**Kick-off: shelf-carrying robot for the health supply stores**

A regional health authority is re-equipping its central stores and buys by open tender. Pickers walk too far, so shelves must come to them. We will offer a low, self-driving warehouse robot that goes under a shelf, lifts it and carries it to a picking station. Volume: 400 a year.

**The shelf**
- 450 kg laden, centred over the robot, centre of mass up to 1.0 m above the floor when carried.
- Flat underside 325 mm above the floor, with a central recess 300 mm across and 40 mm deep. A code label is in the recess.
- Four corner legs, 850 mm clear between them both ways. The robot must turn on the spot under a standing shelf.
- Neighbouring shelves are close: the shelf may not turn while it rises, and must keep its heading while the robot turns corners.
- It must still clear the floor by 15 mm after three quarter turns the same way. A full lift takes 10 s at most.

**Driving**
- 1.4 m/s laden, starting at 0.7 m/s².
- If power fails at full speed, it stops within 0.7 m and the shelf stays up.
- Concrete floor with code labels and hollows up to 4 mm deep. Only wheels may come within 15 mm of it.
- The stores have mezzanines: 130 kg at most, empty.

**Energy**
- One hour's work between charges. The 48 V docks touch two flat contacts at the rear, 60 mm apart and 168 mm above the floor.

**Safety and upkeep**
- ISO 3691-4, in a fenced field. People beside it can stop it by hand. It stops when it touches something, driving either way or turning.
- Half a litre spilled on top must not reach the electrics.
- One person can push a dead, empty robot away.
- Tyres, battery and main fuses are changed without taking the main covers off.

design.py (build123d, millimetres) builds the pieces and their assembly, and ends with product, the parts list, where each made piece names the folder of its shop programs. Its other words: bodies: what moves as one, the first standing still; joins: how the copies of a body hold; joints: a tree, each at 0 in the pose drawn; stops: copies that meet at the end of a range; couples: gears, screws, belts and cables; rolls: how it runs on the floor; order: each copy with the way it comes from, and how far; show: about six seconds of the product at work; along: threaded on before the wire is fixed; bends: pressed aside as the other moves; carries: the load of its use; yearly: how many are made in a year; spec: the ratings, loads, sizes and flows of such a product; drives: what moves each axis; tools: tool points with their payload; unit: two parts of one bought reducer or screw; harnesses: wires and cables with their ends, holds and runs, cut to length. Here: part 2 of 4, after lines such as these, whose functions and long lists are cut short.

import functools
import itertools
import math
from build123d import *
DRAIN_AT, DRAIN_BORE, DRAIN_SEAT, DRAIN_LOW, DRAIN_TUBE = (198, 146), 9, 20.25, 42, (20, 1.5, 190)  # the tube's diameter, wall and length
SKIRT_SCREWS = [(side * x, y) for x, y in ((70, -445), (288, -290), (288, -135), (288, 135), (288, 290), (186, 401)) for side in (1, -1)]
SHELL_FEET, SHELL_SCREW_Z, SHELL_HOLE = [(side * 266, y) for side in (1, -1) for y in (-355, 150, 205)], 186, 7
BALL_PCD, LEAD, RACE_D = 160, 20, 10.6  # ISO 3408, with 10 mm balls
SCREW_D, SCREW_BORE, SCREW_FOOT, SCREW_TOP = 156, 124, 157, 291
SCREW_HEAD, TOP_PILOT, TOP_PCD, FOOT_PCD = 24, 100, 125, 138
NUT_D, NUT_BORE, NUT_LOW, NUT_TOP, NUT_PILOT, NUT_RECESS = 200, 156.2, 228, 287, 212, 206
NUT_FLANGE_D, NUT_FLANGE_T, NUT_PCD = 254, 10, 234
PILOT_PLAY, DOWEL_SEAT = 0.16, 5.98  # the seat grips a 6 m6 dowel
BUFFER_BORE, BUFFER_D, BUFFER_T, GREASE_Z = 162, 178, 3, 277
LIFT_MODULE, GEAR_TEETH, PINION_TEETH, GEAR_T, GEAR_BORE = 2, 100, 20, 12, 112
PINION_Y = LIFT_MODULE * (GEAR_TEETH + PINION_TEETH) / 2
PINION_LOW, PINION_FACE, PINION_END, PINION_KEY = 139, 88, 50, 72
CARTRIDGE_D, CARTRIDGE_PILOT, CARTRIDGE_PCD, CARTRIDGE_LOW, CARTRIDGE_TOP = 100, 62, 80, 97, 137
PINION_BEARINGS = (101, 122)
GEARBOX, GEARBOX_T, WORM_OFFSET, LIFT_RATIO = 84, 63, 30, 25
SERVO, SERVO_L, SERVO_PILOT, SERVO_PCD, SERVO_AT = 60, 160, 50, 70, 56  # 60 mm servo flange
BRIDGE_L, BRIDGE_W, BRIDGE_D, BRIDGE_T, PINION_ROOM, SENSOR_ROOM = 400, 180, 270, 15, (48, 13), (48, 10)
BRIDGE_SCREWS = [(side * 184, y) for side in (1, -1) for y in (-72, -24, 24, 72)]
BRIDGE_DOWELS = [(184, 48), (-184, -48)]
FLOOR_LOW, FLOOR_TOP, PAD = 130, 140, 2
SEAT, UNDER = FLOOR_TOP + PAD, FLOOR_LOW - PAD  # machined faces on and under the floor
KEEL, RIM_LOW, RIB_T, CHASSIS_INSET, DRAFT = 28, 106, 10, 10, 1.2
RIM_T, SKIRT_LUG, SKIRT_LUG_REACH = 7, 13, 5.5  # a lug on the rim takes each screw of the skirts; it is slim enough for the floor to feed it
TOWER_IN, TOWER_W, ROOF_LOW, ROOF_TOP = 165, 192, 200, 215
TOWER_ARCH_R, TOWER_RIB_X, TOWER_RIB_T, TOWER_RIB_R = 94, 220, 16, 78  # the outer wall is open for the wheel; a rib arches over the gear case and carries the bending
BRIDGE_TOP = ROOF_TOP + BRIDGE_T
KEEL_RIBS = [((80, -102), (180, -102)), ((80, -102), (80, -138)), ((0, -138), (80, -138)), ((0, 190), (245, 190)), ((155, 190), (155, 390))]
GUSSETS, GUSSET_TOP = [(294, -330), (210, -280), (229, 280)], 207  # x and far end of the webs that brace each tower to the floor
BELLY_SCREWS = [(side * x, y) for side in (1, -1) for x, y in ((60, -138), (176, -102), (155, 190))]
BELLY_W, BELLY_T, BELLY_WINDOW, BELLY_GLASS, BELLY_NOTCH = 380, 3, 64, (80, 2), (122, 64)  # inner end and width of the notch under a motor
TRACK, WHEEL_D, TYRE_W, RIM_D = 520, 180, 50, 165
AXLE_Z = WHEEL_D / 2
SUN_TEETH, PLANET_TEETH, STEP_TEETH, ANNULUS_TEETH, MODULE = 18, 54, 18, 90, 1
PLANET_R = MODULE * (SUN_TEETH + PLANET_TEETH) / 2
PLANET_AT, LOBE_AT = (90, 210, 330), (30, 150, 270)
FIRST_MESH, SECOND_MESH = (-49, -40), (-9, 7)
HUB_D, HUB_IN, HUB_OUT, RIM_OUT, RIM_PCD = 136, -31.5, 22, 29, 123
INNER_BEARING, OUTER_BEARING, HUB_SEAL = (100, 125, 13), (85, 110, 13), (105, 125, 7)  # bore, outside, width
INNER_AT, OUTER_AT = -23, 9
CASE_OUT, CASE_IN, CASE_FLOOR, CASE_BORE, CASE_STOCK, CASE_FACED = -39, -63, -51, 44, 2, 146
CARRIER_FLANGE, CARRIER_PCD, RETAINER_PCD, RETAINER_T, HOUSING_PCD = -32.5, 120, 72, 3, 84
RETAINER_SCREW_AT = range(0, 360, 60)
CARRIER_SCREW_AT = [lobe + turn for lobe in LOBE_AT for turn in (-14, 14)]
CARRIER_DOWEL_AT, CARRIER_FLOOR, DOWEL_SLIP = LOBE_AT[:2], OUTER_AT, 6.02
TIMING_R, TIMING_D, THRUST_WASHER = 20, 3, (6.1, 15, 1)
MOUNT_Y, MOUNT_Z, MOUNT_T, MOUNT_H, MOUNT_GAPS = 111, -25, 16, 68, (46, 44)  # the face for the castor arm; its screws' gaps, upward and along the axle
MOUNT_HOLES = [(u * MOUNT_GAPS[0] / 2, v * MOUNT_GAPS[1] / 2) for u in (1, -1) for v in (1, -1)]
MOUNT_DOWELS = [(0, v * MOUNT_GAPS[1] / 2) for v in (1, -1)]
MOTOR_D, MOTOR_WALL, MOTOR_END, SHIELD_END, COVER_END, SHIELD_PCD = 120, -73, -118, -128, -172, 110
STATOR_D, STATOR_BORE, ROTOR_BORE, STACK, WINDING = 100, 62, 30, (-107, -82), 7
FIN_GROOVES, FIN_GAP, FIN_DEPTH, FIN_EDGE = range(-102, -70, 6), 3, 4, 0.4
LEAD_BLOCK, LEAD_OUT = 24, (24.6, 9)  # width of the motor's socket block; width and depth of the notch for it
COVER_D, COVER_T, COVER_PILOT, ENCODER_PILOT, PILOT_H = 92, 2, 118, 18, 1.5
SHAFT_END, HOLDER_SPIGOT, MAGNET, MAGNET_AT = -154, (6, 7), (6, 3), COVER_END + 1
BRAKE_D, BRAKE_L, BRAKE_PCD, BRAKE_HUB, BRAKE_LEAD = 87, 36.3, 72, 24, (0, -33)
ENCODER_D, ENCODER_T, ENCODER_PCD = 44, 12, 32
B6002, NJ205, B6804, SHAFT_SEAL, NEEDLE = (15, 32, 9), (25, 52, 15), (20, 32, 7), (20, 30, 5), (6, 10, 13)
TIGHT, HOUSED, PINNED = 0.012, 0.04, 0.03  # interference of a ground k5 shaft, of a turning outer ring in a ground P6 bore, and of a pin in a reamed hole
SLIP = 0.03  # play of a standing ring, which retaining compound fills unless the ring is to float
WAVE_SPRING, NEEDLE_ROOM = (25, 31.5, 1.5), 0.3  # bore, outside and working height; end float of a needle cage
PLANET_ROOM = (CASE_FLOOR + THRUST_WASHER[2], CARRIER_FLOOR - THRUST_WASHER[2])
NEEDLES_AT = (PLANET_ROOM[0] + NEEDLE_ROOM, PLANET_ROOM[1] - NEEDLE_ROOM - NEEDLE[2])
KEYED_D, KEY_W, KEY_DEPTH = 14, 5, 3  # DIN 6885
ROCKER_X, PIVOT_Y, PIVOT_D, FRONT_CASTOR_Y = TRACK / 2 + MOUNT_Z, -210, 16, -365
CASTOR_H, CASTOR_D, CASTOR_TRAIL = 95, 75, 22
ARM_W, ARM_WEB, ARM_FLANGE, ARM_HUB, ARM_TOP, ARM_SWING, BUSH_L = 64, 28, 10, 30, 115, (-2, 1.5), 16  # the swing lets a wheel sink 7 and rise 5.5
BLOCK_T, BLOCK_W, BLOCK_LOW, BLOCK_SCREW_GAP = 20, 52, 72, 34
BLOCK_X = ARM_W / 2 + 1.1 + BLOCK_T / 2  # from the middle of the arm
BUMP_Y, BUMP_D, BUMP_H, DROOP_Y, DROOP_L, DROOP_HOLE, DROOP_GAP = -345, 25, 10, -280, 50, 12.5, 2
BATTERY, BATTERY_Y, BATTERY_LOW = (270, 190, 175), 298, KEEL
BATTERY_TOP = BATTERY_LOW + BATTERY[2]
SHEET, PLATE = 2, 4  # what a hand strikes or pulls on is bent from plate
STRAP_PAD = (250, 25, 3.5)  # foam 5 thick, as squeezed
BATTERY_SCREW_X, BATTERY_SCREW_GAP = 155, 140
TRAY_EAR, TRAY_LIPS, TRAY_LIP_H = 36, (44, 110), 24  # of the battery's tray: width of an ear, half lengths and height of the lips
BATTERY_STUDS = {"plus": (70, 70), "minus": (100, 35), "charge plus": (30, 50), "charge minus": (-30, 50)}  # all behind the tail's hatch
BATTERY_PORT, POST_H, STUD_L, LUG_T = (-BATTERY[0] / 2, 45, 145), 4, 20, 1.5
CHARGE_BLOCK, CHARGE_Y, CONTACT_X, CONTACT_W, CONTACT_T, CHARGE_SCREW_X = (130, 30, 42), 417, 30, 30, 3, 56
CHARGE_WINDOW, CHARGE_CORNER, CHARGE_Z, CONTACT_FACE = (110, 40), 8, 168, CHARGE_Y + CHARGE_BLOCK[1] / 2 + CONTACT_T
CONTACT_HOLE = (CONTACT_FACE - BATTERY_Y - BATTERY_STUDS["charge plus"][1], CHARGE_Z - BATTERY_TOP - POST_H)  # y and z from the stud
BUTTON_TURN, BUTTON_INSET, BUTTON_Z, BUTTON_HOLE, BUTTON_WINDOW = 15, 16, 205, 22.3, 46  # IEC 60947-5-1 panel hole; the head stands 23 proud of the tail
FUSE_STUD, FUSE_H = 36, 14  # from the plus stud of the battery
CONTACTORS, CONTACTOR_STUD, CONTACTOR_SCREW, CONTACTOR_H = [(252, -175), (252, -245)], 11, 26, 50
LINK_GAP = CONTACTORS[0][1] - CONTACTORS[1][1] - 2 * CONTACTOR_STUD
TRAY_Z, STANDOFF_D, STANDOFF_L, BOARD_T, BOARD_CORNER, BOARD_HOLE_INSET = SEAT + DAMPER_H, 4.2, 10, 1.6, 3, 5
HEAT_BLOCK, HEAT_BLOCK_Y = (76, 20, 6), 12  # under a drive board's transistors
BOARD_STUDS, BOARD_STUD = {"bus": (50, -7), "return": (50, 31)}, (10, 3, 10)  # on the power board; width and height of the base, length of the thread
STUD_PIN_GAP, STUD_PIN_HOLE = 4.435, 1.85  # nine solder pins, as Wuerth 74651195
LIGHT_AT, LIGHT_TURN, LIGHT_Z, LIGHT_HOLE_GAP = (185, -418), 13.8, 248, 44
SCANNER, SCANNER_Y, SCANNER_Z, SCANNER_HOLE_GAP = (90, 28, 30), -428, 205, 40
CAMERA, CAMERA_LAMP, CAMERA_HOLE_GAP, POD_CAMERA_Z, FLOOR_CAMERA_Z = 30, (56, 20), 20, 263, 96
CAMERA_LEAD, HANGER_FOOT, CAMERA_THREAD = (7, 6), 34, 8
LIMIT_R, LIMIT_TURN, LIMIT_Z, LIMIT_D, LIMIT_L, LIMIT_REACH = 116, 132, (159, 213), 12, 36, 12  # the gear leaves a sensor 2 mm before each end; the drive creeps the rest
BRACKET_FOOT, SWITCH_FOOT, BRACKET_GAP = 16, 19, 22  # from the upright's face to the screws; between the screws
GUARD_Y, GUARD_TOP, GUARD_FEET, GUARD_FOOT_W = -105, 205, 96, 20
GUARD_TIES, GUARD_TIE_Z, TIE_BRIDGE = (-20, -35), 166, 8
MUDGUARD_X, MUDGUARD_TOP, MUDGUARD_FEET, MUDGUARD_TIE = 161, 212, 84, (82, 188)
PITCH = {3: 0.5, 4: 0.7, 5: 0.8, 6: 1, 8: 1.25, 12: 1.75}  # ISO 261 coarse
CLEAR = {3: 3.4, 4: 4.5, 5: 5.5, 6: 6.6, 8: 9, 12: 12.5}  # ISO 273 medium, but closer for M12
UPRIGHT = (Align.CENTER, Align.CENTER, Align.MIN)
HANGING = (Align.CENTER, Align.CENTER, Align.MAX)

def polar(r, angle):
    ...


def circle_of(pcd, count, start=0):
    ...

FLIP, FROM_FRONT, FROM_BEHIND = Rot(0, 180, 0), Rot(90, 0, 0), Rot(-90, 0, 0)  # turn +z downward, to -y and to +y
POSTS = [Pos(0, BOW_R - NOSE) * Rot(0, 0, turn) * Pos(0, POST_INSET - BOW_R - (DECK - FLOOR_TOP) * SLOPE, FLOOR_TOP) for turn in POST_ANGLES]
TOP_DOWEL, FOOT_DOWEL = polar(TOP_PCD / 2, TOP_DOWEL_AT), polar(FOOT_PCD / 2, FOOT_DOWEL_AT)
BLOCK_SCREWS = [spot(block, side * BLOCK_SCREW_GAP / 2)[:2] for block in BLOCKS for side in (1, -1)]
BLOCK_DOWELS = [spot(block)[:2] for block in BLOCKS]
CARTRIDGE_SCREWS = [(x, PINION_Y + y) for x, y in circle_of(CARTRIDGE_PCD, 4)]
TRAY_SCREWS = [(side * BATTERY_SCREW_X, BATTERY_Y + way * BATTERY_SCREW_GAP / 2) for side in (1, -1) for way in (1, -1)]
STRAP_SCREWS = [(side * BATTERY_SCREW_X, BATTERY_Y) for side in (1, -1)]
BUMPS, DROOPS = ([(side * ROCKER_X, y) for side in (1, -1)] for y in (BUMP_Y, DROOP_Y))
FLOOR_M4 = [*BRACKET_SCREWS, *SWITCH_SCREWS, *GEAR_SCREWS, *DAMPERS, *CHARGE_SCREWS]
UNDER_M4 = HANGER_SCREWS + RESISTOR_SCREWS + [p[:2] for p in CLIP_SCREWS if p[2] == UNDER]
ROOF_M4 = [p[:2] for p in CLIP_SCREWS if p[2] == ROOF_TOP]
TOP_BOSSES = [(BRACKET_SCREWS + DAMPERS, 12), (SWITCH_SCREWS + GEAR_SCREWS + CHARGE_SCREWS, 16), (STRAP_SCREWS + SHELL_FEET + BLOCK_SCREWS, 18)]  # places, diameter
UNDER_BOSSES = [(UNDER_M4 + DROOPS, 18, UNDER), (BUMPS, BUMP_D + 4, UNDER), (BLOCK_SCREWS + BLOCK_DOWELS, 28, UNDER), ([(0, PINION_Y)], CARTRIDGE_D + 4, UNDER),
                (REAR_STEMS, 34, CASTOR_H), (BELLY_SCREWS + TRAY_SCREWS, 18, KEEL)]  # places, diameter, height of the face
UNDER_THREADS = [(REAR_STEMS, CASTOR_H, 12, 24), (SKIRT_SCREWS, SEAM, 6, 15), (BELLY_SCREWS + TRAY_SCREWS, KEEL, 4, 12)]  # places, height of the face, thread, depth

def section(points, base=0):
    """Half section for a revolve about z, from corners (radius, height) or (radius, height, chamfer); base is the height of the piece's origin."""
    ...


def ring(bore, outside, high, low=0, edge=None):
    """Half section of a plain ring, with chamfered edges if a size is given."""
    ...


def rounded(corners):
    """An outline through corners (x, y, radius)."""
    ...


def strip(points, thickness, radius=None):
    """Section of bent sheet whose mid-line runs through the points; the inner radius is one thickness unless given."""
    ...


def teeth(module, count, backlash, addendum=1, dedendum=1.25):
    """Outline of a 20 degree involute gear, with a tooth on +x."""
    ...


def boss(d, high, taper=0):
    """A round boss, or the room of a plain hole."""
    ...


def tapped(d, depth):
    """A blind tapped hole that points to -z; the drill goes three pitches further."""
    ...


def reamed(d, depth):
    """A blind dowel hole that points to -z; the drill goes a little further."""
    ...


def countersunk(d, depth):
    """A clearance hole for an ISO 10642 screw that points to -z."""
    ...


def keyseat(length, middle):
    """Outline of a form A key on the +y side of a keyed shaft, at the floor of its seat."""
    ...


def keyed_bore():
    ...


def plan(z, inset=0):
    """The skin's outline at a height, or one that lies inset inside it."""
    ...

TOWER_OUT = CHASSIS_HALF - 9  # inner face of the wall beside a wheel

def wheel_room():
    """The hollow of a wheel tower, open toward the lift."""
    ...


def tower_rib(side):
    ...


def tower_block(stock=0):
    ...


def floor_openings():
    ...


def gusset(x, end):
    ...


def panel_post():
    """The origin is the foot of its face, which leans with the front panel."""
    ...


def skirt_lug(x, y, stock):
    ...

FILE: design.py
def chassis_casting(stock=0):
    """A ribbed floor with a tower over each wheel; the mould parts at the top of the floor."""
    with BuildPart() as tower:
        add(tower_block(stock))
        add(wheel_room(), mode=Mode.SUBTRACT)
    bosses = [*(Pos(x, y, FLOOR_TOP) * boss(d, PAD + stock, 5) for places, d in TOP_BOSSES for x, y in places),
              *(Pos(x, y, FLOOR_LOW) * FLIP * boss(d, FLOOR_LOW - face + stock, DRAFT) for places, d, face in UNDER_BOSSES for x, y in places),
              *(skirt_lug(x, y, stock) for x, y in SKIRT_SCREWS)]
    with BuildPart() as chassis:
        extrude(-plan(FLOOR_TOP, CHASSIS_INSET).face(), amount=FLOOR_TOP - RIM_LOW, taper=DRAFT)
        extrude(Pos(0, 0, RIM_LOW - FLOOR_TOP) * plan(FLOOR_TOP, CHASSIS_INSET + RIM_T), amount=FLOOR_LOW - RIM_LOW, taper=DRAFT, mode=Mode.SUBTRACT)
        with BuildSketch(Plane((0, 0, FLOOR_LOW), x_dir=(-1, 0, 0), z_dir=(0, 0, -1))) as ribs:
            for (x0, y0), (x1, y1) in KEEL_RIBS:
                with Locations(((x0 + x1) / 2, (y0 + y1) / 2), (-(x0 + x1) / 2, (y0 + y1) / 2)):
                    Rectangle(abs(x1 - x0) + RIB_T, abs(y1 - y0) + RIB_T)
            fillet(ribs.vertices(), 4)
        extrude(amount=FLOOR_LOW - KEEL - PAD, taper=DRAFT)
        fillet(chassis.edges().filter_by(lambda e: abs(e.center().Z - FLOOR_LOW) < 0.01), 3)
        extrude(floor_openings(), amount=FLOOR_TOP - FLOOR_LOW + 3 * PAD, taper=DRAFT, mode=Mode.SUBTRACT)
        add([tower.part, Rot(0, 0, 180) * tower.part, *bosses, *(place * panel_post() for place in POSTS)])
        add([tower_rib(1), tower_rib(-1), *(gusset(side * x, end) for x, end in GUSSETS for side in (1, -1))])
        with Locations((TOWER_OUT, 0, AXLE_Z), (-TOWER_OUT, 0, AXLE_Z)):
            Cylinder(TOWER_ARCH_R, TYRE_W, rotation=(0, 90, 0), mode=Mode.SUBTRACT)
    return chassis.part


def make_chassis():
    through = ((FLOOR_M4 + ROOF_M4 + UNDER_M4, 4), (SHELL_FEET + BUMPS, 6), (BRIDGE_SCREWS + BLOCK_SCREWS + DROOPS, 8), (BRIDGE_DOWELS + BLOCK_DOWELS, DOWEL_SEAT),
               ([DRAIN_AT], DRAIN_SEAT), ([(0, PINION_Y)], CARTRIDGE_PILOT))
    holes = [*(Pos(x, y, UNDER) * boss(d, ROOF_TOP) for places, d in through for x, y in places),
             *(Pos(x, y, FLOOR_TOP) * countersunk(6, FLOOR_TOP - UNDER) for x, y in CARTRIDGE_SCREWS),
             *(Pos(x, y, SEAT) * tapped(5, 15) for x, y in STRAP_SCREWS),
             *(Pos(x, y, z) * FLIP * tapped(d, depth) for places, z, d, depth in UNDER_THREADS for x, y in places)]
    with BuildPart() as chassis:
        add(chassis_casting())
        add(holes, mode=Mode.SUBTRACT)
    return chassis.part


def make_belly_plate():
    front, rear = BELLY_SCREWS[0][1] - 10, BELLY_SCREWS[2][1] + 8
    edge, end, notch = BELLY_W / 2, BELLY_NOTCH[0], BELLY_NOTCH[1] / 2
    half = [(edge - 70, front, 10), (edge, front + 34, 10), (edge, -notch, 10), (end, -notch, 10), (end, notch, 10), (edge, notch, 10), (edge, rear, 10)]
    with BuildPart() as plate:
        extrude(rounded(half + [(-x, y, r) for x, y, r in half[::-1]]), amount=BELLY_T)
        Hole(BELLY_WINDOW / 2)
        with Locations(*[Pos(x, y, 0) * FLIP for x, y in BELLY_SCREWS]):
            add(countersunk(4, BELLY_T + 1), mode=Mode.SUBTRACT)
    return plate.part


def make_belly_window():
    with BuildPart() as pane:
        Cylinder(BELLY_GLASS[0] / 2, BELLY_GLASS[1], align=UPRIGHT)
    return pane.part


BOOT_REACH, BOOT_COLLAR, BOOT_LIP = FLOOR_CAMERA_Z - CAMERA - CAMERA_LAMP[1] - KEEL - BELLY_GLASS[1] + 0.5, 10, BELLY_GLASS[0] / 2 - 4


def make_camera_boot():
    """Shuts dust out between the floor camera and its pane, on which the lip presses. The origin is the face of the lamp."""
    lamp = CAMERA_LAMP[0] / 2
    with BuildPart() as boot:
        revolve(section([(lamp, BOOT_COLLAR), (lamp, 0), (lamp - 2, 0), (BOOT_LIP - 1.5, -BOOT_REACH), (BOOT_LIP, -BOOT_REACH), (lamp + 2.5, -2), (lamp + 2, BOOT_COLLAR)]))
    return boot.part


# ---------------------------------------------------------------- rockers and castors


ARM_FACE, STEM_AT, DROOP_AT = -MOUNT_Y - PIVOT_Y, FRONT_CASTOR_Y - PIVOT_Y, DROOP_Y - PIVOT_Y  # along the arm, from its pivot


def arm_outline():
    flange, half = ARM_FACE - ARM_FLANGE, MOUNT_H / 2 - 2
    top, seat, land = ARM_TOP - AXLE_Z, CASTOR_H - AXLE_Z, UNDER - DROOP_L + DROOP_GAP - AXLE_Z
    return rounded([(ARM_FACE, -half, 1), (ARM_FACE, half, 1), (flange - 2, half, 5), (flange - 24, top, 20), (STEM_AT - 17, top, 4), (STEM_AT - 17, seat, 1), (STEM_AT + 34, seat, 20),
                    (DROOP_AT - 25, land, 20), (DROOP_AT + 15, land, 20), (-10, -half, 40)])


def make_castor_arm():
    """The front half of a rocker; the gear case is the rear half. The origin is the middle of the pivot, which runs along z; +y is up."""
    face = Plane((ARM_FACE, 0, 0), x_dir=(0, 1, 0), z_dir=(1, 0, 0))
    with BuildPart() as arm:
        extrude(arm_outline(), amount=ARM_W / 2, both=True)
        split(bisect_by=face.offset(-ARM_FLANGE))
        extrude(arm_outline(), amount=ARM_WEB / 2, both=True)
        Cylinder(ARM_HUB / 2, ARM_W)
        Hole(PIVOT_D / 2 + 1)
        for x, d in ((STEM_AT, 12), (DROOP_AT, DROOP_HOLE)):
            with Locations(Pos(x, 0) * FROM_BEHIND):
                Hole(d / 2)
        for places, d in ((MOUNT_HOLES, CLEAR[8]), (MOUNT_DOWELS, DOWEL_SLIP)):
            with BuildSketch(face):
                with Locations(*places):
                    Circle(d / 2)
            extrude(amount=-ARM_FLANGE, mode=Mode.SUBTRACT)
    return arm.part


def make_pivot_block():
    """A dowel over the bore squares the pivot, and so the wheel, to the chassis. The origin is the middle of the bore, which runs along z; +y is up."""
    low, high = BLOCK_LOW - AXLE_Z, UNDER - AXLE_Z
    with BuildPart() as block:
        extrude(rounded([(-BLOCK_W / 2, low, 2), (BLOCK_W / 2, low, 2), (BLOCK_W / 2, high, 1), (-BLOCK_W / 2, high, 1)]), amount=BLOCK_T / 2, both=True)
        Hole(PIVOT_D / 2)
        with Locations(*[Pos(side * BLOCK_SCREW_GAP / 2, high) * FROM_BEHIND for side in (1, -1)]):
            Hole(CLEAR[8] / 2)
        with Locations(Pos(0, high) * FROM_BEHIND):
            Hole(DOWEL_SLIP / 2, high)
    return block.part


def make_pivot_pin():
    r, groove, at = PIVOT_D / 2 - 0.02, 15.2 / 2, BLOCK_X + BLOCK_T / 2 + 0.1  # DIN 471 grooves
    half = [(r, at), (groove, at), (groove, at + 1.1), (r, at + 1.1), (r, at + 4.7, 1), (0, at + 4.7)]
    with BuildPart() as pin:
        revolve(section([(p[0], -p[1], *p[2:]) for p in half[::-1]] + half))
    return pin.part


def make_pivot_bush():
    with BuildPart() as bush:
        revolve(section([(PIVOT_D / 2, -BUSH_L), (PIVOT_D / 2 + 1, -BUSH_L, 0.4), (PIVOT_D / 2 + 1, 0), (12, 0), (12, 1), (PIVOT_D / 2, 1)]))
    return bush.part


def make_circlip(groove, thickness, width, lug):
    """DIN 471, sprung into its groove."""
    with BuildPart() as clip:
        with BuildSketch():
            with Locations((0, 0.2 * width)):
                Circle(groove / 2 + 0.8 * width)
            RectangleRounded(2.8 * lug, groove / 2 + lug - 0.6, 1.5, align=(Align.CENTER, Align.MAX))
            Circle(groove / 2, mode=Mode.SUBTRACT)
            Rectangle(0.9 * lug, groove, align=(Align.CENTER, Align.MAX), mode=Mode.SUBTRACT)
            with Locations(*[(side * 0.9 * lug, -groove / 2 - 0.3 * lug) for side in (1, -1)]):
                Circle(0.85, mode=Mode.SUBTRACT)
        extrude(amount=thickness)
    return clip.part


def make_bump_stop():
    with BuildPart() as stop:
        revolve(section([(0, -10), (3, -10, 0.6), (3, 0), (BUMP_D / 2, 0), (BUMP_D / 2, BUMP_H, 2), (0, BUMP_H)]))
    return stop.part


def make_droop_screw():
    """ISO 7379 shoulder screw; the origin is the shoulder's seat."""
    with BuildPart() as screw:
        revolve(section([(0, -13), (4, -13, 0.6), (4, 0), (5, 0), (5, DROOP_L), (8, DROOP_L), (8, DROOP_L + 7, 0.7), (0, DROOP_L + 7)]))
        with BuildSketch(Plane.XY.offset(DROOP_L + 7)):
            RegularPolygon(2.5, 6, major_radius=False)
        extrude(amount=-4.2, mode=Mode.SUBTRACT)
    return screw.part


def make_castor_stem():
    with BuildPart() as stem:
        revolve(section([(0, 20), (6, 20, 1), (6, -6), (26, -6, 1), (26, -10), (6, -10), (6, -15), (8, -15), (8, -17), (0, -17)]))
        with BuildSketch():
            RegularPolygon(12, 6, major_radius=False)
        extrude(amount=-6)
    return stem.part


def make_castor_fork():
    axle = CASTOR_D / 2 - CASTOR_H
    with BuildPart() as fork:
        revolve(ring(0, 56, -10.05, -18, 1))
        extrude(Plane.YZ * rounded([(-20, -14, 1), (CASTOR_TRAIL - 12, axle - 14, 12), (CASTOR_TRAIL + 16, axle - 14, 12), (24, -14, 1)]), amount=9.9, both=True)
        revolve(section([(0, -10), (6.05, -10), (6.05, -14.95), (8.05, -14.95), (8.05, -17.05), (0, -17.05)]), mode=Mode.SUBTRACT)
        with Locations((0, CASTOR_TRAIL, axle)):
            Cylinder(6.05, 30, rotation=(0, 90, 0), mode=Mode.SUBTRACT)
    return fork.part


def make_castor_wheels():
    half = [(6, 10), (CASTOR_D / 2, 10, 2), (CASTOR_D / 2, 30, 3), (28, 30), (26, 26), (12, 26), (11, 30), (0, 30)]
    with BuildPart() as wheels:
        revolve(section([(p[0], -p[1], *p[2:]) for p in half[::-1]] + half))
    return wheels.part


# ---------------------------------------------------------------- wheel drive


def gear_case_casting():
    """A plate round the first gear stage, with a head that reaches in front of the tyre. The mould parts at the motor's side."""
    parting, reach, top = Plane.XY.offset(CASE_IN - CASE_STOCK), MOUNT_Z + ARM_W / 2 + 2, MOUNT_Y + 2 * CASE_STOCK
    with BuildPart() as case:
        with BuildSketch(parting) as plate:
            Circle(HUB_D / 2 + 1)
            Rectangle(MOUNT_H + 2, top - 5, align=(Align.CENTER, Align.MIN))
            fillet(plate.vertices().filter_by(lambda v: HUB_D / 4 < v.Y < HUB_D / 2), 25)
        extrude(amount=CASE_OUT + CASE_STOCK - parting.origin.Z, taper=1.5)
        with BuildSketch(parting):
            with Locations((0, top)):
                RectangleRounded(MOUNT_H, top - MOUNT_Y + MOUNT_T + 1, 4, align=(Align.CENTER, Align.MAX))
        extrude(amount=reach - parting.origin.Z, taper=1.5)
        with BuildSketch(parting):
            with Locations((0, top - 6)):
                RectangleRounded(MOUNT_H / 2, top - 6 - 82, 4, align=(Align.CENTER, Align.MAX))  # haunch behind the head
        extrude(amount=CASE_OUT + 9 - parting.origin.Z, taper=3)
    return case.part


def planet_pocket():
    with BuildSketch(Plane.XY.offset(CASE_FLOOR)) as pocket:
        Circle(CASE_BORE / 2 + 2)
        with Locations(*[polar(PLANET_R, a) for a in PLANET_AT]):
            Circle(MODULE * PLANET_TEETH / 2 + 2)
    return pocket.sketch


def make_gear_case():
    mount = Plane((0, MOUNT_Y, MOUNT_Z), x_dir=(1, 0, 0), z_dir=(0, 1, 0))
    with BuildPart() as case:
        add(gear_case_casting())
        split(bisect_by=Plane.XY.offset(CASE_IN))
        split(bisect_by=mount, keep=Keep.BOTTOM)
        with Locations((0, 0, CASE_OUT)):
            Box(CASE_FACED, CASE_FACED, CASE_STOCK, align=UPRIGHT, mode=Mode.SUBTRACT)
        with Locations(mount):
            with Locations(*MOUNT_HOLES):
                add(tapped(8, MOUNT_T + 3), mode=Mode.SUBTRACT)
            with Locations(*MOUNT_DOWELS):
                add(reamed(DOWEL_SEAT, 11), mode=Mode.SUBTRACT)
        extrude(planet_pocket(), amount=CASE_OUT - CASE_FLOOR, mode=Mode.SUBTRACT)
        Hole(CASE_BORE / 2)
        for r, angles, d in ((PLANET_R, PLANET_AT, NEEDLE[0] - PINNED), (CARRIER_PCD / 2, CARRIER_SCREW_AT, 6)):
            with Locations(*[polar(r, a) for a in angles]):
                Hole(d / 2)
        with Locations(*[(*polar(CARRIER_PCD / 2, a), CASE_OUT) for a in CARRIER_DOWEL_AT]):
            add(reamed(DOWEL_SEAT, 14), mode=Mode.SUBTRACT)
        with Locations(*[(*polar(PLANET_R + TIMING_R, a), CASE_FLOOR) for a in PLANET_AT]):
            Hole(TIMING_D / 2, 5)
        with Locations(*[(*polar(HOUSING_PCD / 2, a), CASE_OUT) for a in LOBE_AT]):
            CounterBoreHole(CLEAR[6] / 2, 5.5, 8.5)
    return case.part


def make_planet_carrier():
    """The fixed stub axle: it carries both hub bearings and the planets' pins."""
    inner, outer = (INNER_BEARING[0] - SLIP) / 2, (OUTER_BEARING[0] - SLIP) / 2
    step = INNER_AT + INNER_BEARING[2]
    with BuildPart() as carrier:
        revolve(section([(12.5, CASE_OUT), (HUB_D / 2, CASE_OUT, 0.5), (HUB_D / 2, CARRIER_FLANGE, 0.5), (inner, CARRIER_FLANGE), (inner, step, 0.6),
                         (outer, step), (outer, HUB_OUT, 0.6), (12.5, HUB_OUT)]))
        with Locations(*[(*polar(PLANET_R, a), CARRIER_FLOOR) for a in PLANET_AT]):
            Cylinder(MODULE * STEP_TEETH / 2 + 1.5, CARRIER_FLOOR - CASE_OUT, align=HANGING, mode=Mode.SUBTRACT)
        with Locations(*[polar(PLANET_R, a) for a in PLANET_AT], *[polar(CARRIER_PCD / 2, a) for a in CARRIER_DOWEL_AT]):
            Hole(DOWEL_SLIP / 2)
        with Locations(*[(*polar(CARRIER_PCD / 2, a), CARRIER_FLANGE) for a in CARRIER_SCREW_AT]):
            add(countersunk(6, 8), mode=Mode.SUBTRACT)
        with Locations(*[(*polar(RETAINER_PCD / 2, a), HUB_OUT) for a in RETAINER_SCREW_AT]):
            add(tapped(4, 12), mode=Mode.SUBTRACT)
    return carrier.part


def make_seal_sleeve():
    """The hard, ground track of the hub's seal, and the shoulder of the inboard bearing."""
    bore, track = INNER_BEARING[0] / 2, HUB_SEAL[0] / 2
    with BuildPart() as sleeve:
        revolve(section([(bore, CARRIER_FLANGE, 0.5), (track, CARRIER_FLANGE), (track, INNER_AT, 0.6), (bore, INNER_AT)]))
    return sleeve.part


def make_bearing_retainer():
    with BuildPart() as retainer:
        Cylinder(OUTER_BEARING[0] / 2 + 3, RETAINER_T, align=UPRIGHT)
        with Locations(*[(*polar(RETAINER_PCD / 2, a), RETAINER_T) for a in RETAINER_SCREW_AT]):
            add(countersunk(4, 4), mode=Mode.SUBTRACT)
    return retainer.part


def annulus():
    """The gap inside the hub's inner teeth."""
    return Rot(0, 0, PLANET_AT[0]) * teeth(MODULE, ANNULUS_TEETH, -0.06, 1.25, 0.8)


def hub_blank():
    inner, outer, step = (INNER_BEARING[1] - HOUSED) / 2, (OUTER_BEARING[1] - HOUSED) / 2, INNER_AT + INNER_BEARING[2]
    with BuildPart() as blank:
        revolve(section([(inner, HUB_IN, 0.6), (HUB_D / 2 - 0.03, HUB_IN, 0.5), (HUB_D / 2 - 0.03, HUB_OUT, 1), (outer, HUB_OUT, 0.6), (outer, OUTER_AT), (outer - 3, OUTER_AT), (outer - 3, SECOND_MESH[1]),
                         (40, SECOND_MESH[1]), (40, SECOND_MESH[0]), (inner - 3, SECOND_MESH[0]), (inner - 3, step), (inner, step)]))
    return blank.part


def make_wheel_hub():
    with BuildPart() as hub:
        add(hub_blank())
        extrude(annulus(), amount=HUB_OUT, both=True, mode=Mode.SUBTRACT)
        with Locations(*[(x, y, HUB_OUT) for x, y in circle_of(RIM_PCD, 6)]):
            add(tapped(5, 11), mode=Mode.SUBTRACT)
    return hub.part


def make_wheel_rim():
    with BuildPart() as rim:
        revolve(section([(HUB_D / 2, -TYRE_W / 2, 1), (RIM_D / 2, -TYRE_W / 2), (RIM_D / 2, RIM_OUT, 3), (0, RIM_OUT), (0, HUB_OUT + 4), (52, HUB_OUT + 4), (52, HUB_OUT), (HUB_D / 2, HUB_OUT)]))
        with Locations(*[(x, y, RIM_OUT) for x, y in circle_of(RIM_PCD, 6)]):
            add(countersunk(5, 8), mode=Mode.SUBTRACT)
    return rim.part


def make_tyre():
    with BuildPart() as tyre:
        revolve(ring(RIM_D, WHEEL_D, TYRE_W / 2, -TYRE_W / 2))
        fillet(tyre.edges().filter_by(GeomType.CIRCLE).group_by(SortBy.RADIUS)[-1], 5)
    return tyre.part


def make_planet_gear():
    """A stepped planet: the sun drives its wheel, and its pinion drives the hub. A hole marks two teeth that are in line;
    a gauge pin through it into the gear case times each planet as it goes in, while the brake holds the sun."""
    with BuildPart() as planet:
        revolve(ring(0, 15, PLANET_ROOM[1] - 0.2, PLANET_ROOM[0] + 0.2, 0.3))
        for count, (low, high) in ((PLANET_TEETH, FIRST_MESH), (STEP_TEETH, SECOND_MESH)):
            extrude(Pos(0, 0, low) * teeth(MODULE, count, 0.06), amount=high - low)
        Hole((NEEDLE[1] + 0.02) / 2)  # G6 raceway of the needles
        chamfer(planet.edges().filter_by(GeomType.CIRCLE).filter_by(lambda e: e.is_closed).group_by(SortBy.RADIUS)[0], 0.3)
        with Locations((TIMING_R, 0)):
            Hole(TIMING_D / 2)
    return planet.part


def make_planet_spacer():
    """Keeps a planet's two needle cages at its ends."""
    with BuildPart() as spacer:
        revolve(ring(NEEDLE[0] + 0.5, NEEDLE[1] - 0.2, NEEDLES_AT[1] - NEEDLES_AT[0] - NEEDLE[2]))
    return spacer.part


BRAKE_KEY, REAR_BEARING_AT = SHIELD_END - 9, MOTOR_END + 2 - B6002[2]

def make_sun_shaft():
    front, rear, seat = (B6804[0] + TIGHT) / 2, (B6002[0] + TIGHT) / 2, ROTOR_BORE / 2 - 0.02
    shoulder, (socket, deep) = MOTOR_END + 2, HOLDER_SPIGOT
    with BuildPart() as shaft:
        revolve(section([(0, FIRST_MESH[1]), (7.5, FIRST_MESH[1]), (7.5, CASE_IN + 5), (front, CASE_IN + 5, 1), (front, MOTOR_WALL), (11.5, MOTOR_WALL), (11.5, STACK[1] + 4), (17, STACK[1] + 4, 0.5),
                         (17, STACK[1]), (seat, STACK[1]), (seat, STACK[0], 0.6), (9.5, STACK[0]), (9.5, shoulder), (rear, shoulder), (rear, shoulder - B6002[2] - 1, 0.3),
                         (KEYED_D / 2 - 0.01, shoulder - B6002[2] - 1), (KEYED_D / 2 - 0.01, SHAFT_END, 0.6), (socket / 2, SHAFT_END), (socket / 2, SHAFT_END + deep), (0, SHAFT_END + deep)]))
        extrude(Pos(0, 0, FIRST_MESH[0]) * teeth(MODULE, SUN_TEETH, 0.06, 0.95), amount=FIRST_MESH[1] - FIRST_MESH[0])
        extrude(keyseat(16, BRAKE_KEY), amount=KEY_W, mode=Mode.SUBTRACT)
    return shaft.part


def make_magnet_holder():
    """Brass: it keeps the encoder's magnet clear of the steel shaft and of the brake's field."""
    spigot, top, pocket, floor = (HOLDER_SPIGOT[0] - SLIP) / 2, SHAFT_END + HOLDER_SPIGOT[1] - 0.5, (MAGNET[0] + 0.05) / 2, MAGNET_AT + MAGNET[1]
    with BuildPart() as holder:
        revolve(section([(0, top), (spigot, top, 0.5), (spigot, SHAFT_END), (5, SHAFT_END), (5, MAGNET_AT, 0.3), (pocket, MAGNET_AT), (pocket, floor), (0, floor)]))
    return holder.part


def lead_notch(width, low=0):
    with BuildPart() as notch:
        with Locations((0, STATOR_D / 2 - 5, MOTOR_END + low)):
            Box(width, 20, LEAD_OUT[1] - low, align=(Align.CENTER, Align.MIN, Align.MIN))
    return notch.part


def make_motor_housing():
    nose, bore, seat = CASE_IN + 3.5, STATOR_D / 2 + 0.03, (B6804[1] + SLIP) / 2
    with BuildPart() as housing:
        revolve(section([(SHAFT_SEAL[1] / 2, nose, 0.5), (CASE_BORE / 2 - 0.02, nose, 0.6), (CASE_BORE / 2 - 0.02, CASE_IN), (MOTOR_D / 2, CASE_IN, 0.5), (MOTOR_D / 2, MOTOR_END, 0.5), (bore, MOTOR_END, 0.6),
                         (bore, STACK[1]), (bore - 2.5, STACK[1]), (bore - 2.5, MOTOR_WALL), (seat, MOTOR_WALL, 0.4), (seat, MOTOR_WALL + B6804[2]), (14, MOTOR_WALL + B6804[2]),
                         (14, nose - SHAFT_SEAL[2]), (SHAFT_SEAL[1] / 2, nose - SHAFT_SEAL[2])]))
        for z in FIN_GROOVES:
            revolve(ring(MOTOR_D - 2 * FIN_DEPTH, MOTOR_D + 2, z + FIN_GAP, z), mode=Mode.SUBTRACT)
        chamfer(housing.edges().filter_by(GeomType.CIRCLE).group_by(SortBy.RADIUS)[-1].sort_by(Axis.Z)[1:-1], FIN_EDGE)
        add(lead_notch(LEAD_OUT[0]), mode=Mode.SUBTRACT)
        with Locations(*circle_of(HOUSING_PCD, 6)):
            Hole(6 / 2)  # three for the left drive, three for the right
        with Locations(*[Pos(x, y, MOTOR_END) * FLIP for x, y in circle_of(SHIELD_PCD, 4, 45)]):
            add(tapped(4, 10), mode=Mode.SUBTRACT)
    return housing.part


def make_end_shield():
    """Steel, since the brake's disc rubs on its back. The rear bearing floats in it against a wave spring, and its lip centres the cover."""
    pilot, floor, seat = STATOR_D / 2, REAR_BEARING_AT - WAVE_SPRING[2], (B6002[1] + SLIP) / 2
    recess, rim, lip = COVER_PILOT / 2 + 0.03, MOTOR_D / 2 + 1, SHIELD_END - PILOT_H
    with BuildPart() as shield:
        revolve(section([(WAVE_SPRING[0] / 2, SHIELD_END), (recess, SHIELD_END), (recess, lip, 0.4), (rim, lip, 0.4), (rim, MOTOR_END), (pilot, MOTOR_END),
                         (pilot, MOTOR_END + 2, 0.5), (seat, MOTOR_END + 2, 0.5), (seat, floor), (WAVE_SPRING[0] / 2, floor)]))
        with Locations(*circle_of(SHIELD_PCD, 4, 45)):
            Hole(CLEAR[4] / 2)
        with Locations(*circle_of(BRAKE_PCD, 3, 90)):
            Hole(4 / 2)
    return shield.part


def make_brake_cover():
    """The origin is the outside of its end; it opens toward +z."""
    deep, wall = SHIELD_END - COVER_END - COVER_T / 2, (COVER_D + COVER_T) / 2
    with BuildPart() as cover:
        revolve(Plane.XZ * strip([(ENCODER_PILOT / 2, COVER_T / 2), (wall, COVER_T / 2), (wall, deep), (COVER_PILOT / 2, deep)], COVER_T))
        for places, d in ((circle_of(SHIELD_PCD, 4, 45), CLEAR[4]), (circle_of(ENCODER_PCD, 2), CLEAR[3]), ([BRAKE_LEAD], 8)):
            with Locations(*places):
                Hole(d / 2)
    return cover.part


def make_windings():
    """Twelve coils, and the moulded block with their socket."""
    with BuildPart() as windings:
        revolve(ring(STATOR_D - 12, STATOR_D - 7, STACK[0] - 1, STACK[0] - WINDING))
        with Locations((0, 0, sum(STACK) / 2)):
            with PolarLocations(STATOR_BORE / 2 + 8, 12):
                Box(12, 14, STACK[1] - STACK[0] + 2 * WINDING - 1)
        add(lead_notch(LEAD_BLOCK, 2.2))
    return windings.part


def make_stator_stack():
    with BuildPart() as stack:
        revolve(ring(STATOR_BORE, STATOR_D, STACK[1], STACK[0], 0.4))
        add(make_windings(), mode=Mode.SUBTRACT)
    return stack.part


def make_rotor():
    with BuildPart() as rotor:
        revolve(ring(ROTOR_BORE, STATOR_BORE - 1.2, STACK[1], STACK[0]))
        with Locations((0, 0, STACK[0])):
            with PolarLocations(STATOR_BORE / 2, 10):
                Box(7, 2, STACK[1] - STACK[0], align=UPRIGHT, mode=Mode.SUBTRACT)  # gaps between the magnets
    return rotor.part


def make_brake():
    """Coil body, armature and spacer sleeves; the origin is the mounting face."""
    with BuildPart() as brake:
        revolve(section([(BRAKE_HUB / 2 + 0.5, 6), (BRAKE_D / 2 - 0.5, 6), (BRAKE_D / 2 - 0.5, 11.2), (BRAKE_D / 2, 11.2), (BRAKE_D / 2, BRAKE_L, 0.9), (BRAKE_HUB / 2 + 0.5, BRAKE_L)]))
        with Locations(*circle_of(BRAKE_PCD, 3, 90)):
            Cylinder(4, 6, align=UPRIGHT)
            Hole(4.3 / 2)
        with Locations((*BRAKE_LEAD, BRAKE_L)):
            Cylinder(3.8, 10, align=UPRIGHT)  # its socket
    return brake.part


def make_brake_disc():
    with BuildPart() as disc:
        Cylinder(BRAKE_PCD / 2 - 5, 6, align=UPRIGHT)
        Cylinder(BRAKE_HUB / 2, 18, align=UPRIGHT)
        extrude(keyed_bore(), amount=18, mode=Mode.SUBTRACT)
    return disc.part


def make_encoder():
    spigot = ENCODER_PILOT / 2 - 0.02
    with BuildPart() as encoder:
        revolve(section([(0, 0.5), (7, 0.5), (7, -PILOT_H), (spigot, -PILOT_H, 0.3), (spigot, 0), (ENCODER_D / 2, 0), (ENCODER_D / 2, ENCODER_T, 1.5), (0, ENCODER_T)]))
        with Locations(*circle_of(ENCODER_PCD, 2)):
            Cylinder(1.5, 8, align=UPRIGHT, mode=Mode.SUBTRACT)
    return encoder.part


# ---------------------------------------------------------------- lift

SCREW_ENDS, SCREW_THREAD = [(Pos(0, 0, SCREW_TOP - SCREW_FOOT), TOP_PCD, 8, 8, TOP_DOWEL), (FLIP, FOOT_PCD, 6, 6, FOOT_DOWEL)], 16  # face, circle, thread, count, dowel; depth
NUT_SCREWS, GREASE_PORT = circle_of(NUT_PCD, 8, 22.5), Pos(0, -NUT_D / 2, GREASE_Z - BRIDGE_TOP) * FROM_FRONT
BRIDGE_POCKETS = [((0, PINION_Y), PINION_ROOM), (polar(LIMIT_R + 2 * SHEET, LIMIT_TURN), SENSOR_ROOM)]


def make_ball_screw():
    """The origin is its foot."""
    r, head, long = SCREW_D / 2, SCREW_TOP - SCREW_HEAD, SCREW_TOP - SCREW_FOOT
    with BuildPart() as race:
        with BuildSketch(Plane.XZ):
            with Locations((BALL_PCD / 2, 0)):
                Circle(RACE_D / 2)
        sweep(path=Edge.make_helix(LEAD, LEAD, BALL_PCD / 2), is_frenet=True)
    with BuildPart() as screw:
        revolve(section([(SCREW_BORE / 2, SCREW_FOOT, 0.6), (r, SCREW_FOOT, 0.6), (r, SCREW_TOP, 1), (TOP_PILOT / 2, SCREW_TOP, 0.6), (TOP_PILOT / 2, head), (SCREW_BORE / 2, head)], SCREW_FOOT))
        for z in range(-LEAD - LEAD // 2, long + LEAD // 2, LEAD):
            add(Pos(0, 0, z) * Rot(0, 0, 90) * race.part, mode=Mode.SUBTRACT, clean=False)
        for end, pcd, d, count, dowel in SCREW_ENDS:
            with Locations(*[end * Pos(p) for p in circle_of(pcd, count)]):
                add(tapped(d, SCREW_THREAD), mode=Mode.SUBTRACT, clean=False)
            with Locations(end * Pos(dowel)):
                Hole(6.1 / 2, 11)
    return screw.part


def make_ball_nut():
    """Balls, returns and wipers are inside it. The origin is the face of its flange that sits on the bridge; the recess in its pilot clears the gear's teeth, so that the lower end buffer alone ends the rise."""
    bore, recess, pilot, flange_top = NUT_BORE / 2, NUT_RECESS / 2, (NUT_PILOT - PILOT_PLAY) / 2, BRIDGE_TOP + NUT_FLANGE_T
    with BuildPart() as nut:
        revolve(section([(recess, NUT_LOW), (pilot, NUT_LOW, 0.6), (pilot, BRIDGE_TOP), (NUT_FLANGE_D / 2, BRIDGE_TOP, 0.5), (NUT_FLANGE_D / 2, flange_top, 0.5), (NUT_D / 2, flange_top),
                         (NUT_D / 2, NUT_TOP, 1), (bore, NUT_TOP), (bore, NUT_LOW + BUFFER_T), (recess, NUT_LOW + BUFFER_T)], BRIDGE_TOP))
        with Locations(*NUT_SCREWS):
            Hole(8 / 2)
        with Locations(GREASE_PORT):
            add(tapped(6, 8), mode=Mode.SUBTRACT)
            Hole((6 - PITCH[6]) / 2, NUT_D / 4)
    return nut.part


def make_grease_nipple():
    with BuildPart() as nipple:
        with BuildSketch():
            RegularPolygon(3.5, 6, major_radius=False)
        extrude(amount=3)
        Cylinder(3, 5.5, align=HANGING)
        with Locations((0, 0, 3)):
            CounterSinkHole(0.9, 2.5, 2)
    return nipple.part


def make_bridge():
    """Spans the wheel towers, carries the nut and covers the pinion and the upper limit sensor."""
    side, waist, bay = BRIDGE_W / 2, BRIDGE_D / 2, PINION_Y + 35
    half = [(60, -waist, 60), (140, -side, 40), (BRIDGE_L / 2, -side, 10), (BRIDGE_L / 2, side, 10), (140, side, 40), (50, bay, 60)]
    with BuildPart() as bridge:
        extrude(rounded(half + [(-x, y, r) for x, y, r in half[::-1]]), amount=BRIDGE_T)
        for places, d in (([(0, 0)], NUT_PILOT), (BRIDGE_SCREWS + NUT_SCREWS, CLEAR[8]), (BRIDGE_DOWELS, 6.1)):
            with Locations(*places):
                Hole(d / 2)
        for place, room in BRIDGE_POCKETS:
            with Locations(place):
                add(boss(*room), mode=Mode.SUBTRACT)
    return bridge.part


def make_end_buffer():
    with BuildPart() as buffer:
        revolve(ring(BUFFER_BORE, BUFFER_D, BUFFER_T))
    return buffer.part


def make_lift_gear():
    pilot = (SCREW_BORE - PILOT_PLAY) / 2
    with BuildPart() as gear:
        extrude(teeth(LIFT_MODULE, GEAR_TEETH, 0.12), amount=GEAR_T)
        revolve(section([(0, GEAR_T), (pilot, GEAR_T), (pilot, GEAR_T + 4, 0.6), (0, GEAR_T + 4)]))
        Hole(GEAR_BORE / 2)
        with Locations(*[Pos(p) * FLIP for p in circle_of(FOOT_PCD, 6)]):
            CounterBoreHole(CLEAR[6] / 2, 5.5, 7)
        with Locations(FOOT_DOWEL):
            Hole(DOWEL_SEAT / 2)
    return gear.part


def make_lift_pinion():
    """The origin is the lower end of its teeth."""
    seat, groove, keyed = (NJ205[0] + TIGHT) / 2, PINION_BEARINGS[0], KEYED_D / 2 - 0.01
    with BuildPart() as pinion:
        revolve(section([(0, PINION_END), (keyed, PINION_END, 0.6), (keyed, CARTRIDGE_LOW + 0.5), (seat, CARTRIDGE_LOW + 0.5, 0.5), (seat, groove - 1.3), (11.95, groove - 1.3), (11.95, groove), (seat, groove),
                         (seat, CARTRIDGE_TOP), (15.5, CARTRIDGE_TOP), (15.5, PINION_LOW), (0, PINION_LOW)], PINION_LOW))  # DIN 471 groove
        extrude(teeth(LIFT_MODULE, PINION_TEETH, 0.12), amount=PINION_FACE)
        extrude(keyseat(32, PINION_KEY - PINION_LOW), amount=KEY_W, mode=Mode.SUBTRACT)
    return pinion.part


def make_pinion_cartridge():
    """Holds the pinion's bearings and carries the gearbox; the origin is the gearbox's face."""
    seat, r, pilot = (NJ205[1] + SLIP) / 2, CARTRIDGE_D / 2, CARTRIDGE_PILOT / 2 - 0.03
    low, high = PINION_BEARINGS[0] + NJ205[2], PINION_BEARINGS[1]
    with BuildPart() as cartridge:
        revolve(section([(seat, CARTRIDGE_LOW, 0.5), (r, CARTRIDGE_LOW, 0.5), (r, UNDER, 0.5), (pilot, UNDER), (pilot, CARTRIDGE_TOP, 1), (seat, CARTRIDGE_TOP, 0.5), (seat, high), (seat - 3, high), (seat - 3, low), (seat, low)], CARTRIDGE_LOW))
        with Locations(*[(x, y, UNDER - CARTRIDGE_LOW) for x, y in circle_of(CARTRIDGE_PCD, 4)]):
            add(tapped(6, 16), mode=Mode.SUBTRACT)
        with Locations(*[(x, y, UNDER - CARTRIDGE_LOW) for x, y in circle_of(CARTRIDGE_PCD, 4, 45)]):
            CounterBoreHole(CLEAR[6] / 2, 5.5, 11)
    return cartridge.part


WORM = Pos(-SERVO_AT, WORM_OFFSET, -GEARBOX_T / 2) * Rot(0, 90, 0)  # the servo's flange on the gearbox; z points into the gearbox


def make_gearbox():
    """Its slip clutch spares the worm wheel when the brakes close under a turning shelf. The origin is the middle of the output face."""
    with BuildPart() as case:
        with BuildSketch():
            with Locations((0, 8)):
                RectangleRounded(GEARBOX, GEARBOX + 16, 10)
        extrude(amount=-GEARBOX_T)
        revolve(ring(40, NJ205[1] - 0.1, 2))
        with BuildSketch(Plane(WORM)):
            RectangleRounded(SERVO, SERVO, 5)
        extrude(amount=SERVO_AT - GEARBOX / 2)
        revolve(section([(0, 0), (12.55, 0), (12.55, -22), (23, -22), (23, 22 - GEARBOX_T), (12.55, 22 - GEARBOX_T), (12.55, -GEARBOX_T), (0, -GEARBOX_T)]), mode=Mode.SUBTRACT)
        with Locations(WORM):
            Cylinder(SERVO_PILOT / 2 + 0.02, 3.5, align=UPRIGHT, mode=Mode.SUBTRACT)
            Cylinder(11.05, 36.1, align=UPRIGHT, mode=Mode.SUBTRACT)
            Cylinder(7.05, 88.1, align=UPRIGHT, mode=Mode.SUBTRACT)
            with Locations(*circle_of(SERVO_PCD, 4, 45)):
                Cylinder(5 / 2, 12, align=UPRIGHT, mode=Mode.SUBTRACT)
        with Locations(*circle_of(CARTRIDGE_PCD, 4, 45)):
            Hole(6 / 2, 13)
    return case.part


def make_gearbox_wheel():
    with BuildPart() as wheel:
        revolve(section([(0, 0), (12.5, 0), (12.5, -22.05), (22.5, -22.05), (22.5, 22.05 - GEARBOX_T), (12.5, 22.05 - GEARBOX_T), (12.5, -GEARBOX_T), (0, -GEARBOX_T)]))
        extrude(keyed_bore(), amount=-GEARBOX_T, mode=Mode.SUBTRACT)
    return wheel.part


def make_gearbox_worm():
    with BuildPart() as worm:
        revolve(section([(0, 3.55), (11, 3.55), (11, 36), (7, 36), (7, 88), (0, 88)]))
        extrude(keyed_bore(), amount=31, mode=Mode.SUBTRACT)
    return worm.part


SERVO_LEADS = (-105, -137)  # power and brake; encoder


def make_servo():
    """The origin is its flange; the shaft points to +z and the leads leave toward -x."""
    with BuildPart() as servo:
        with BuildSketch():
            RectangleRounded(SERVO, SERVO, 5)
        extrude(amount=-7)
        with BuildSketch() as body:
            Rectangle(SERVO, SERVO)
            chamfer(body.vertices(), 17)
        extrude(amount=-SERVO_L)
        Cylinder(SERVO_PILOT / 2, 3, align=UPRIGHT)
        revolve(section([(0, 3), (7.05, 3), (7.05, -15), (15.5, -15), (15.5, -65), (0, -65)]), mode=Mode.SUBTRACT)
        with Locations(*circle_of(SERVO_PCD, 4, 45)):
            Hole(CLEAR[5] / 2)
        with Locations(*[Pos(-SERVO / 2, 0, z) * Rot(0, -90, 0) for z in SERVO_LEADS]):
            Cylinder(8, 8, align=UPRIGHT)
    return servo.part


def make_servo_rotor():
    with BuildPart() as rotor:
        revolve(section([(0, 30), (7, 30, 0.5), (7, -15.05), (15, -15.05), (15, -64.95), (0, -64.95)]))
        extrude(keyseat(20, 17), amount=KEY_W)
    return rotor.part


# ---------------------------------------------------------------- electrics


def bracket(width, high, holes, foot=BRACKET_FOOT, thickness=SHEET):
    """An angle on two screws, with holes (x, z, diameter) in its upright; the origin is under the upright's face."""
    with BuildPart() as angle:
        extrude(Plane.YZ * strip([(thickness / 2, high), (thickness / 2, thickness / 2), (foot + 9, thickness / 2)], thickness), amount=width / 2, both=True)
        fillet(angle.edges().filter_by(Axis.Y).group_by(Axis.Z)[-1] + angle.edges().filter_by(Axis.Z).group_by(Axis.Y)[-1], 4)
        with Locations((BRACKET_GAP / 2, foot), (-BRACKET_GAP / 2, foot)):
            Hole(CLEAR[4] / 2)
        for x, z, d in holes:
            with Locations((x, 0, z)):
                Cylinder(d / 2, 3 * thickness, rotation=(90, 0, 0), mode=Mode.SUBTRACT)
    return angle.part


def make_switch_bracket():
    return bracket(46, BUTTON_Z - SEAT + 23, [(0, BUTTON_Z - SEAT, BUTTON_HOLE)], SWITCH_FOOT, PLATE)


def make_light_bracket():
    return bracket(60, LIGHT_Z - SEAT + 8, [(side * LIGHT_HOLE_GAP / 2, LIGHT_Z - SEAT, STANDOFF_D) for side in (1, -1)])


def make_scanner_bracket():
    return bracket(56, SCANNER_Z - SEAT + 10, [(side * SCANNER_HOLE_GAP / 2, SCANNER_Z - SEAT, CLEAR[4]) for side in (1, -1)], SWITCH_FOOT, PLATE)


def make_limit_bracket():
    return bracket(36, LIMIT_Z[1] - SEAT + 10.5, [(0, z - SEAT, CLEAR[LIMIT_D]) for z in LIMIT_Z])


def guard(top, feet, openings):
    """A sheet on two feet, which point to -y; the origin is under its face."""
    with BuildPart() as sheet:
        extrude(Plane.YZ * strip([(-SHEET / 2, top - SEAT), (-SHEET / 2, SHEET / 2), (-BRACKET_FOOT - 9, SHEET / 2)], SHEET), amount=feet + GUARD_FOOT_W / 2, both=True)
        with BuildSketch(Plane.XZ):
            RectangleRounded(2 * feet - GUARD_FOOT_W, 16, 2)
            add(openings)
        extrude(amount=2 * BRACKET_FOOT, mode=Mode.SUBTRACT)
        fillet(sheet.edges().filter_by(Axis.Y).group_by(Axis.Z)[-1] + sheet.edges().filter_by(Axis.Z).group_by(Axis.Y)[0], 4)
        with Locations((feet, -BRACKET_FOOT), (-feet, -BRACKET_FOOT)):
            Hole(CLEAR[4] / 2)
    return sheet.part


def make_gear_guard():
    """Stands between the lift gear and the cables that come up through the floor."""
    with BuildSketch() as slots:
        with Locations(*[(x + side * TIE_BRIDGE / 2, GUARD_TIE_Z - SEAT) for x in GUARD_TIES for side in (1, -1)]):
            SlotOverall(9, 4, rotation=90)
    return guard(GUARD_TOP, GUARD_FEET, slots.sketch)


def make_mudguard():
    """Closes a wheel tower toward the lift, and arches over the motor, whose leads are tied to it."""
    with BuildSketch() as openings:
        with Locations((0, AXLE_Z - SEAT)):
            Circle(MOTOR_D / 2 + 8)
        with Locations((0, MUDGUARD_TIE[1] - SEAT)):
            with GridLocations(2 * MUDGUARD_TIE[0], TIE_BRIDGE, 2, 2):
                SlotOverall(9, 4)
    return guard(MUDGUARD_TOP, MUDGUARD_FEET, openings.sketch)


def camera_bracket(back, foot, thickness):
    return bracket(34, back + CAMERA - 5, [(side * CAMERA_HOLE_GAP / 2, back + CAMERA / 2, CLEAR[3]) for side in (1, -1)], foot, thickness)


def make_camera_mast():
    return camera_bracket(POD_CAMERA_Z - SEAT, SWITCH_FOOT, PLATE)


def make_camera_hanger():
    return camera_bracket(UNDER - FLOOR_CAMERA_Z, HANGER_FOOT, SHEET)


def make_camera():
    """The origin is its back; it looks along +z through its ring light."""
    lamp, top = CAMERA_LAMP[0] / 2, CAMERA + CAMERA_LAMP[1]
    with BuildPart() as camera:
        Box(CAMERA, CAMERA, CAMERA, align=UPRIGHT)
        fillet(camera.edges().filter_by(Axis.Z), 2)
        revolve(section([(0, CAMERA), (lamp, CAMERA, 1), (lamp, top, 1), (14, top), (12, top - 8), (8, top - 8), (8, top - 2), (0, top - 2)]))
        with Locations(*[Pos(side * CAMERA_HOLE_GAP / 2, CAMERA / 2, CAMERA / 2) * FROM_BEHIND for side in (1, -1)]):
            Hole(3 / 2, CAMERA_THREAD)
    return camera.part


def make_scanner():
    """The origin is the middle of its back."""
    with BuildPart() as scanner:
        Box(*SCANNER, align=(Align.CENTER, Align.MAX, Align.CENTER))
        fillet(scanner.edges().filter_by(Axis.Y), 8)
        with Locations(*[Pos(x, -SCANNER[1]) * FROM_FRONT for x in (-28, 0, 28)]):
            Hole(8, 1)  # windows of emitters and receiver
        with Locations(*[Pos(side * SCANNER_HOLE_GAP / 2, 0) * FROM_BEHIND for side in (1, -1)]):
            Hole(4 / 2, 12)
    return scanner.part


def make_limit_sensor():
    with BuildPart() as sensor:
        revolve(section([(0, 0), (LIMIT_D / 2, 0, 0.6), (LIMIT_D / 2, LIMIT_L - 5), (4, LIMIT_L - 5), (3, LIMIT_L), (0, LIMIT_L)]))
    return sensor.part


def studs(places, post):
    """M6 terminal studs on their posts."""
    return [Pos(x, y, post) * revolve(section([(0, -POST_H), (7, -POST_H), (7, 0), (3, 0), (3, STUD_L, 0.6), (0, STUD_L)]), mode=Mode.PRIVATE) for x, y in places]


def make_battery():
    with BuildPart() as battery:
        Box(*BATTERY, align=UPRIGHT)
        fillet(battery.edges(), 5)
        add(studs(BATTERY_STUDS.values(), BATTERY[2] + POST_H))
        with Locations(Pos(BATTERY_PORT) * Rot(0, -90, 0)):
            Hole(6, 7)
            Cylinder(4, 7, align=HANGING)  # sunk M8 data socket
    return battery.part


def make_battery_tray():
    """Screwed under the keel, it presses the battery up against the strap's pad; the battery comes out downward on it."""
    (long, wide, _), t = BATTERY, BELLY_T
    with BuildPart() as tray:
        with BuildSketch():
            with GridLocations(0, BATTERY_SCREW_GAP, 1, 2):
                RectangleRounded(2 * BATTERY_SCREW_X + 20, TRAY_EAR, 6)
        extrude(amount=t)
        for plane, lip, half in ((Plane.XZ, (long + t) / 2 + 1, TRAY_LIPS[0]), (Plane.YZ, (wide + t) / 2 + 1, TRAY_LIPS[1])):
            extrude(plane * strip([(-lip, TRAY_LIP_H), (-lip, t / 2), (lip, t / 2), (lip, TRAY_LIP_H)], t), amount=half, both=True)
        with Locations(*[Pos(x, y - BATTERY_Y) * FLIP for x, y in TRAY_SCREWS]):
            add(countersunk(4, t + 1), mode=Mode.SUBTRACT)
    return tray.part


def make_battery_strap():
    """A channel over the battery with a foot on each side; its web lies on z = 0."""
    wall, end, foot = (BATTERY[0] + SHEET) / 2 + 1, BATTERY_SCREW_X + 9, SEAT + SHEET / 2 - BATTERY_TOP - STRAP_PAD[2]
    half = [(wall, SHEET / 2), (wall, foot), (end, foot)]
    with BuildPart() as strap:
        extrude(Plane.XZ * strip([(-x, z) for x, z in half[::-1]] + half, SHEET), amount=15, both=True)
        fillet(strap.edges().filter_by(Axis.Z).filter_by(lambda e: abs(e.center().X) > end - 0.1), 4)
        with Locations(*[(x, 0) for x, _ in STRAP_SCREWS]):
            Hole(CLEAR[5] / 2)
    return strap.part


def make_pad(*size):
    with BuildPart() as pad:
        Box(*size, align=UPRIGHT)
    return pad.part


def make_heat_block():
    """Leads a drive board's heat from its gap pad into the tray."""
    return make_pad(*HEAT_BLOCK)


def make_charge_block():
    with BuildPart() as block:
        Box(*CHARGE_BLOCK, align=UPRIGHT)
        fillet(block.edges().filter_by(Axis.Z), 3)
        with Locations((CHARGE_SCREW_X, 0), (-CHARGE_SCREW_X, 0)):
            Hole(CLEAR[4] / 2)
        with Locations(*[Pos(side * CONTACT_X, CHARGE_BLOCK[1] / 2, CHARGE_Z - SEAT) * FROM_BEHIND for side in (1, -1)]):
            add(tapped(4, 11), mode=Mode.SUBTRACT)
    return block.part


def make_charge_contact():
    """Runs from a stud of the battery, which is its origin, down the face of the block."""
    reach, drop = CONTACT_HOLE
    with BuildPart() as contact:
        extrude(Plane.YZ * strip([(-12, CONTACT_T / 2), (reach - CONTACT_T / 2, CONTACT_T / 2), (reach - CONTACT_T / 2, drop - 18)], CONTACT_T), amount=CONTACT_W / 2, both=True)
        fillet(contact.edges().filter_by(Axis.Y).group_by(Axis.Z)[0] + contact.edges().filter_by(Axis.Z).group_by(Axis.Y)[0], 4)
        Hole(CLEAR[6] / 2)
        with Locations(Pos(0, reach, drop) * FROM_BEHIND):
            add(countersunk(4, CONTACT_T + 1), mode=Mode.SUBTRACT)
    return contact.part


def make_contactor_link():
    with BuildPart() as link:
        with BuildSketch():
            SlotCenterToCenter(LINK_GAP, 14, rotation=90)
        extrude(amount=SHEET)
        with GridLocations(0, LINK_GAP, 1, 2):
            Hole(CLEAR[6] / 2)
    return link.part


def make_contactor():
    with BuildPart() as contactor:
        revolve(ring(0, 40, CONTACTOR_H - POST_H, edge=1))
        with BuildSketch():
            SlotCenterToCenter(2 * CONTACTOR_SCREW, 14)
        extrude(amount=SHEET)
        add(studs([(0, CONTACTOR_STUD), (0, -CONTACTOR_STUD)], CONTACTOR_H))
        with GridLocations(2 * CONTACTOR_SCREW, 0, 2, 1):
            Hole(CLEAR[4] / 2)
    return contactor.part


def make_fuse():
    """Its tag goes on the battery's plus stud, which is the origin, so that no cable is unfused."""
    with BuildPart() as fuse:
        with BuildSketch():
            SlotCenterPoint((FUSE_STUD / 2, 0), (0, 0), 18)
        extrude(amount=SHEET)
        with BuildSketch(Plane.XY.offset(-POST_H)):
            with Locations((FUSE_STUD, 0)):
                RectangleRounded(24, 22, 3)
        extrude(amount=FUSE_H)
        add(studs([(FUSE_STUD, 0)], FUSE_H))
        Hole(6.4 / 2)
    return fuse.part


def make_board_stud():
    wide, base, long = BOARD_STUD
    with BuildPart() as stud:
        Box(wide, wide, base, align=UPRIGHT)
        with GridLocations(STUD_PIN_GAP, STUD_PIN_GAP, 3, 3):
            Box(1.1, 1.1, 2.5, align=HANGING)
        revolve(section([(0, base), (2.5, base), (2.5, base + long, 0.5), (0, base + long)]))
    return stud.part
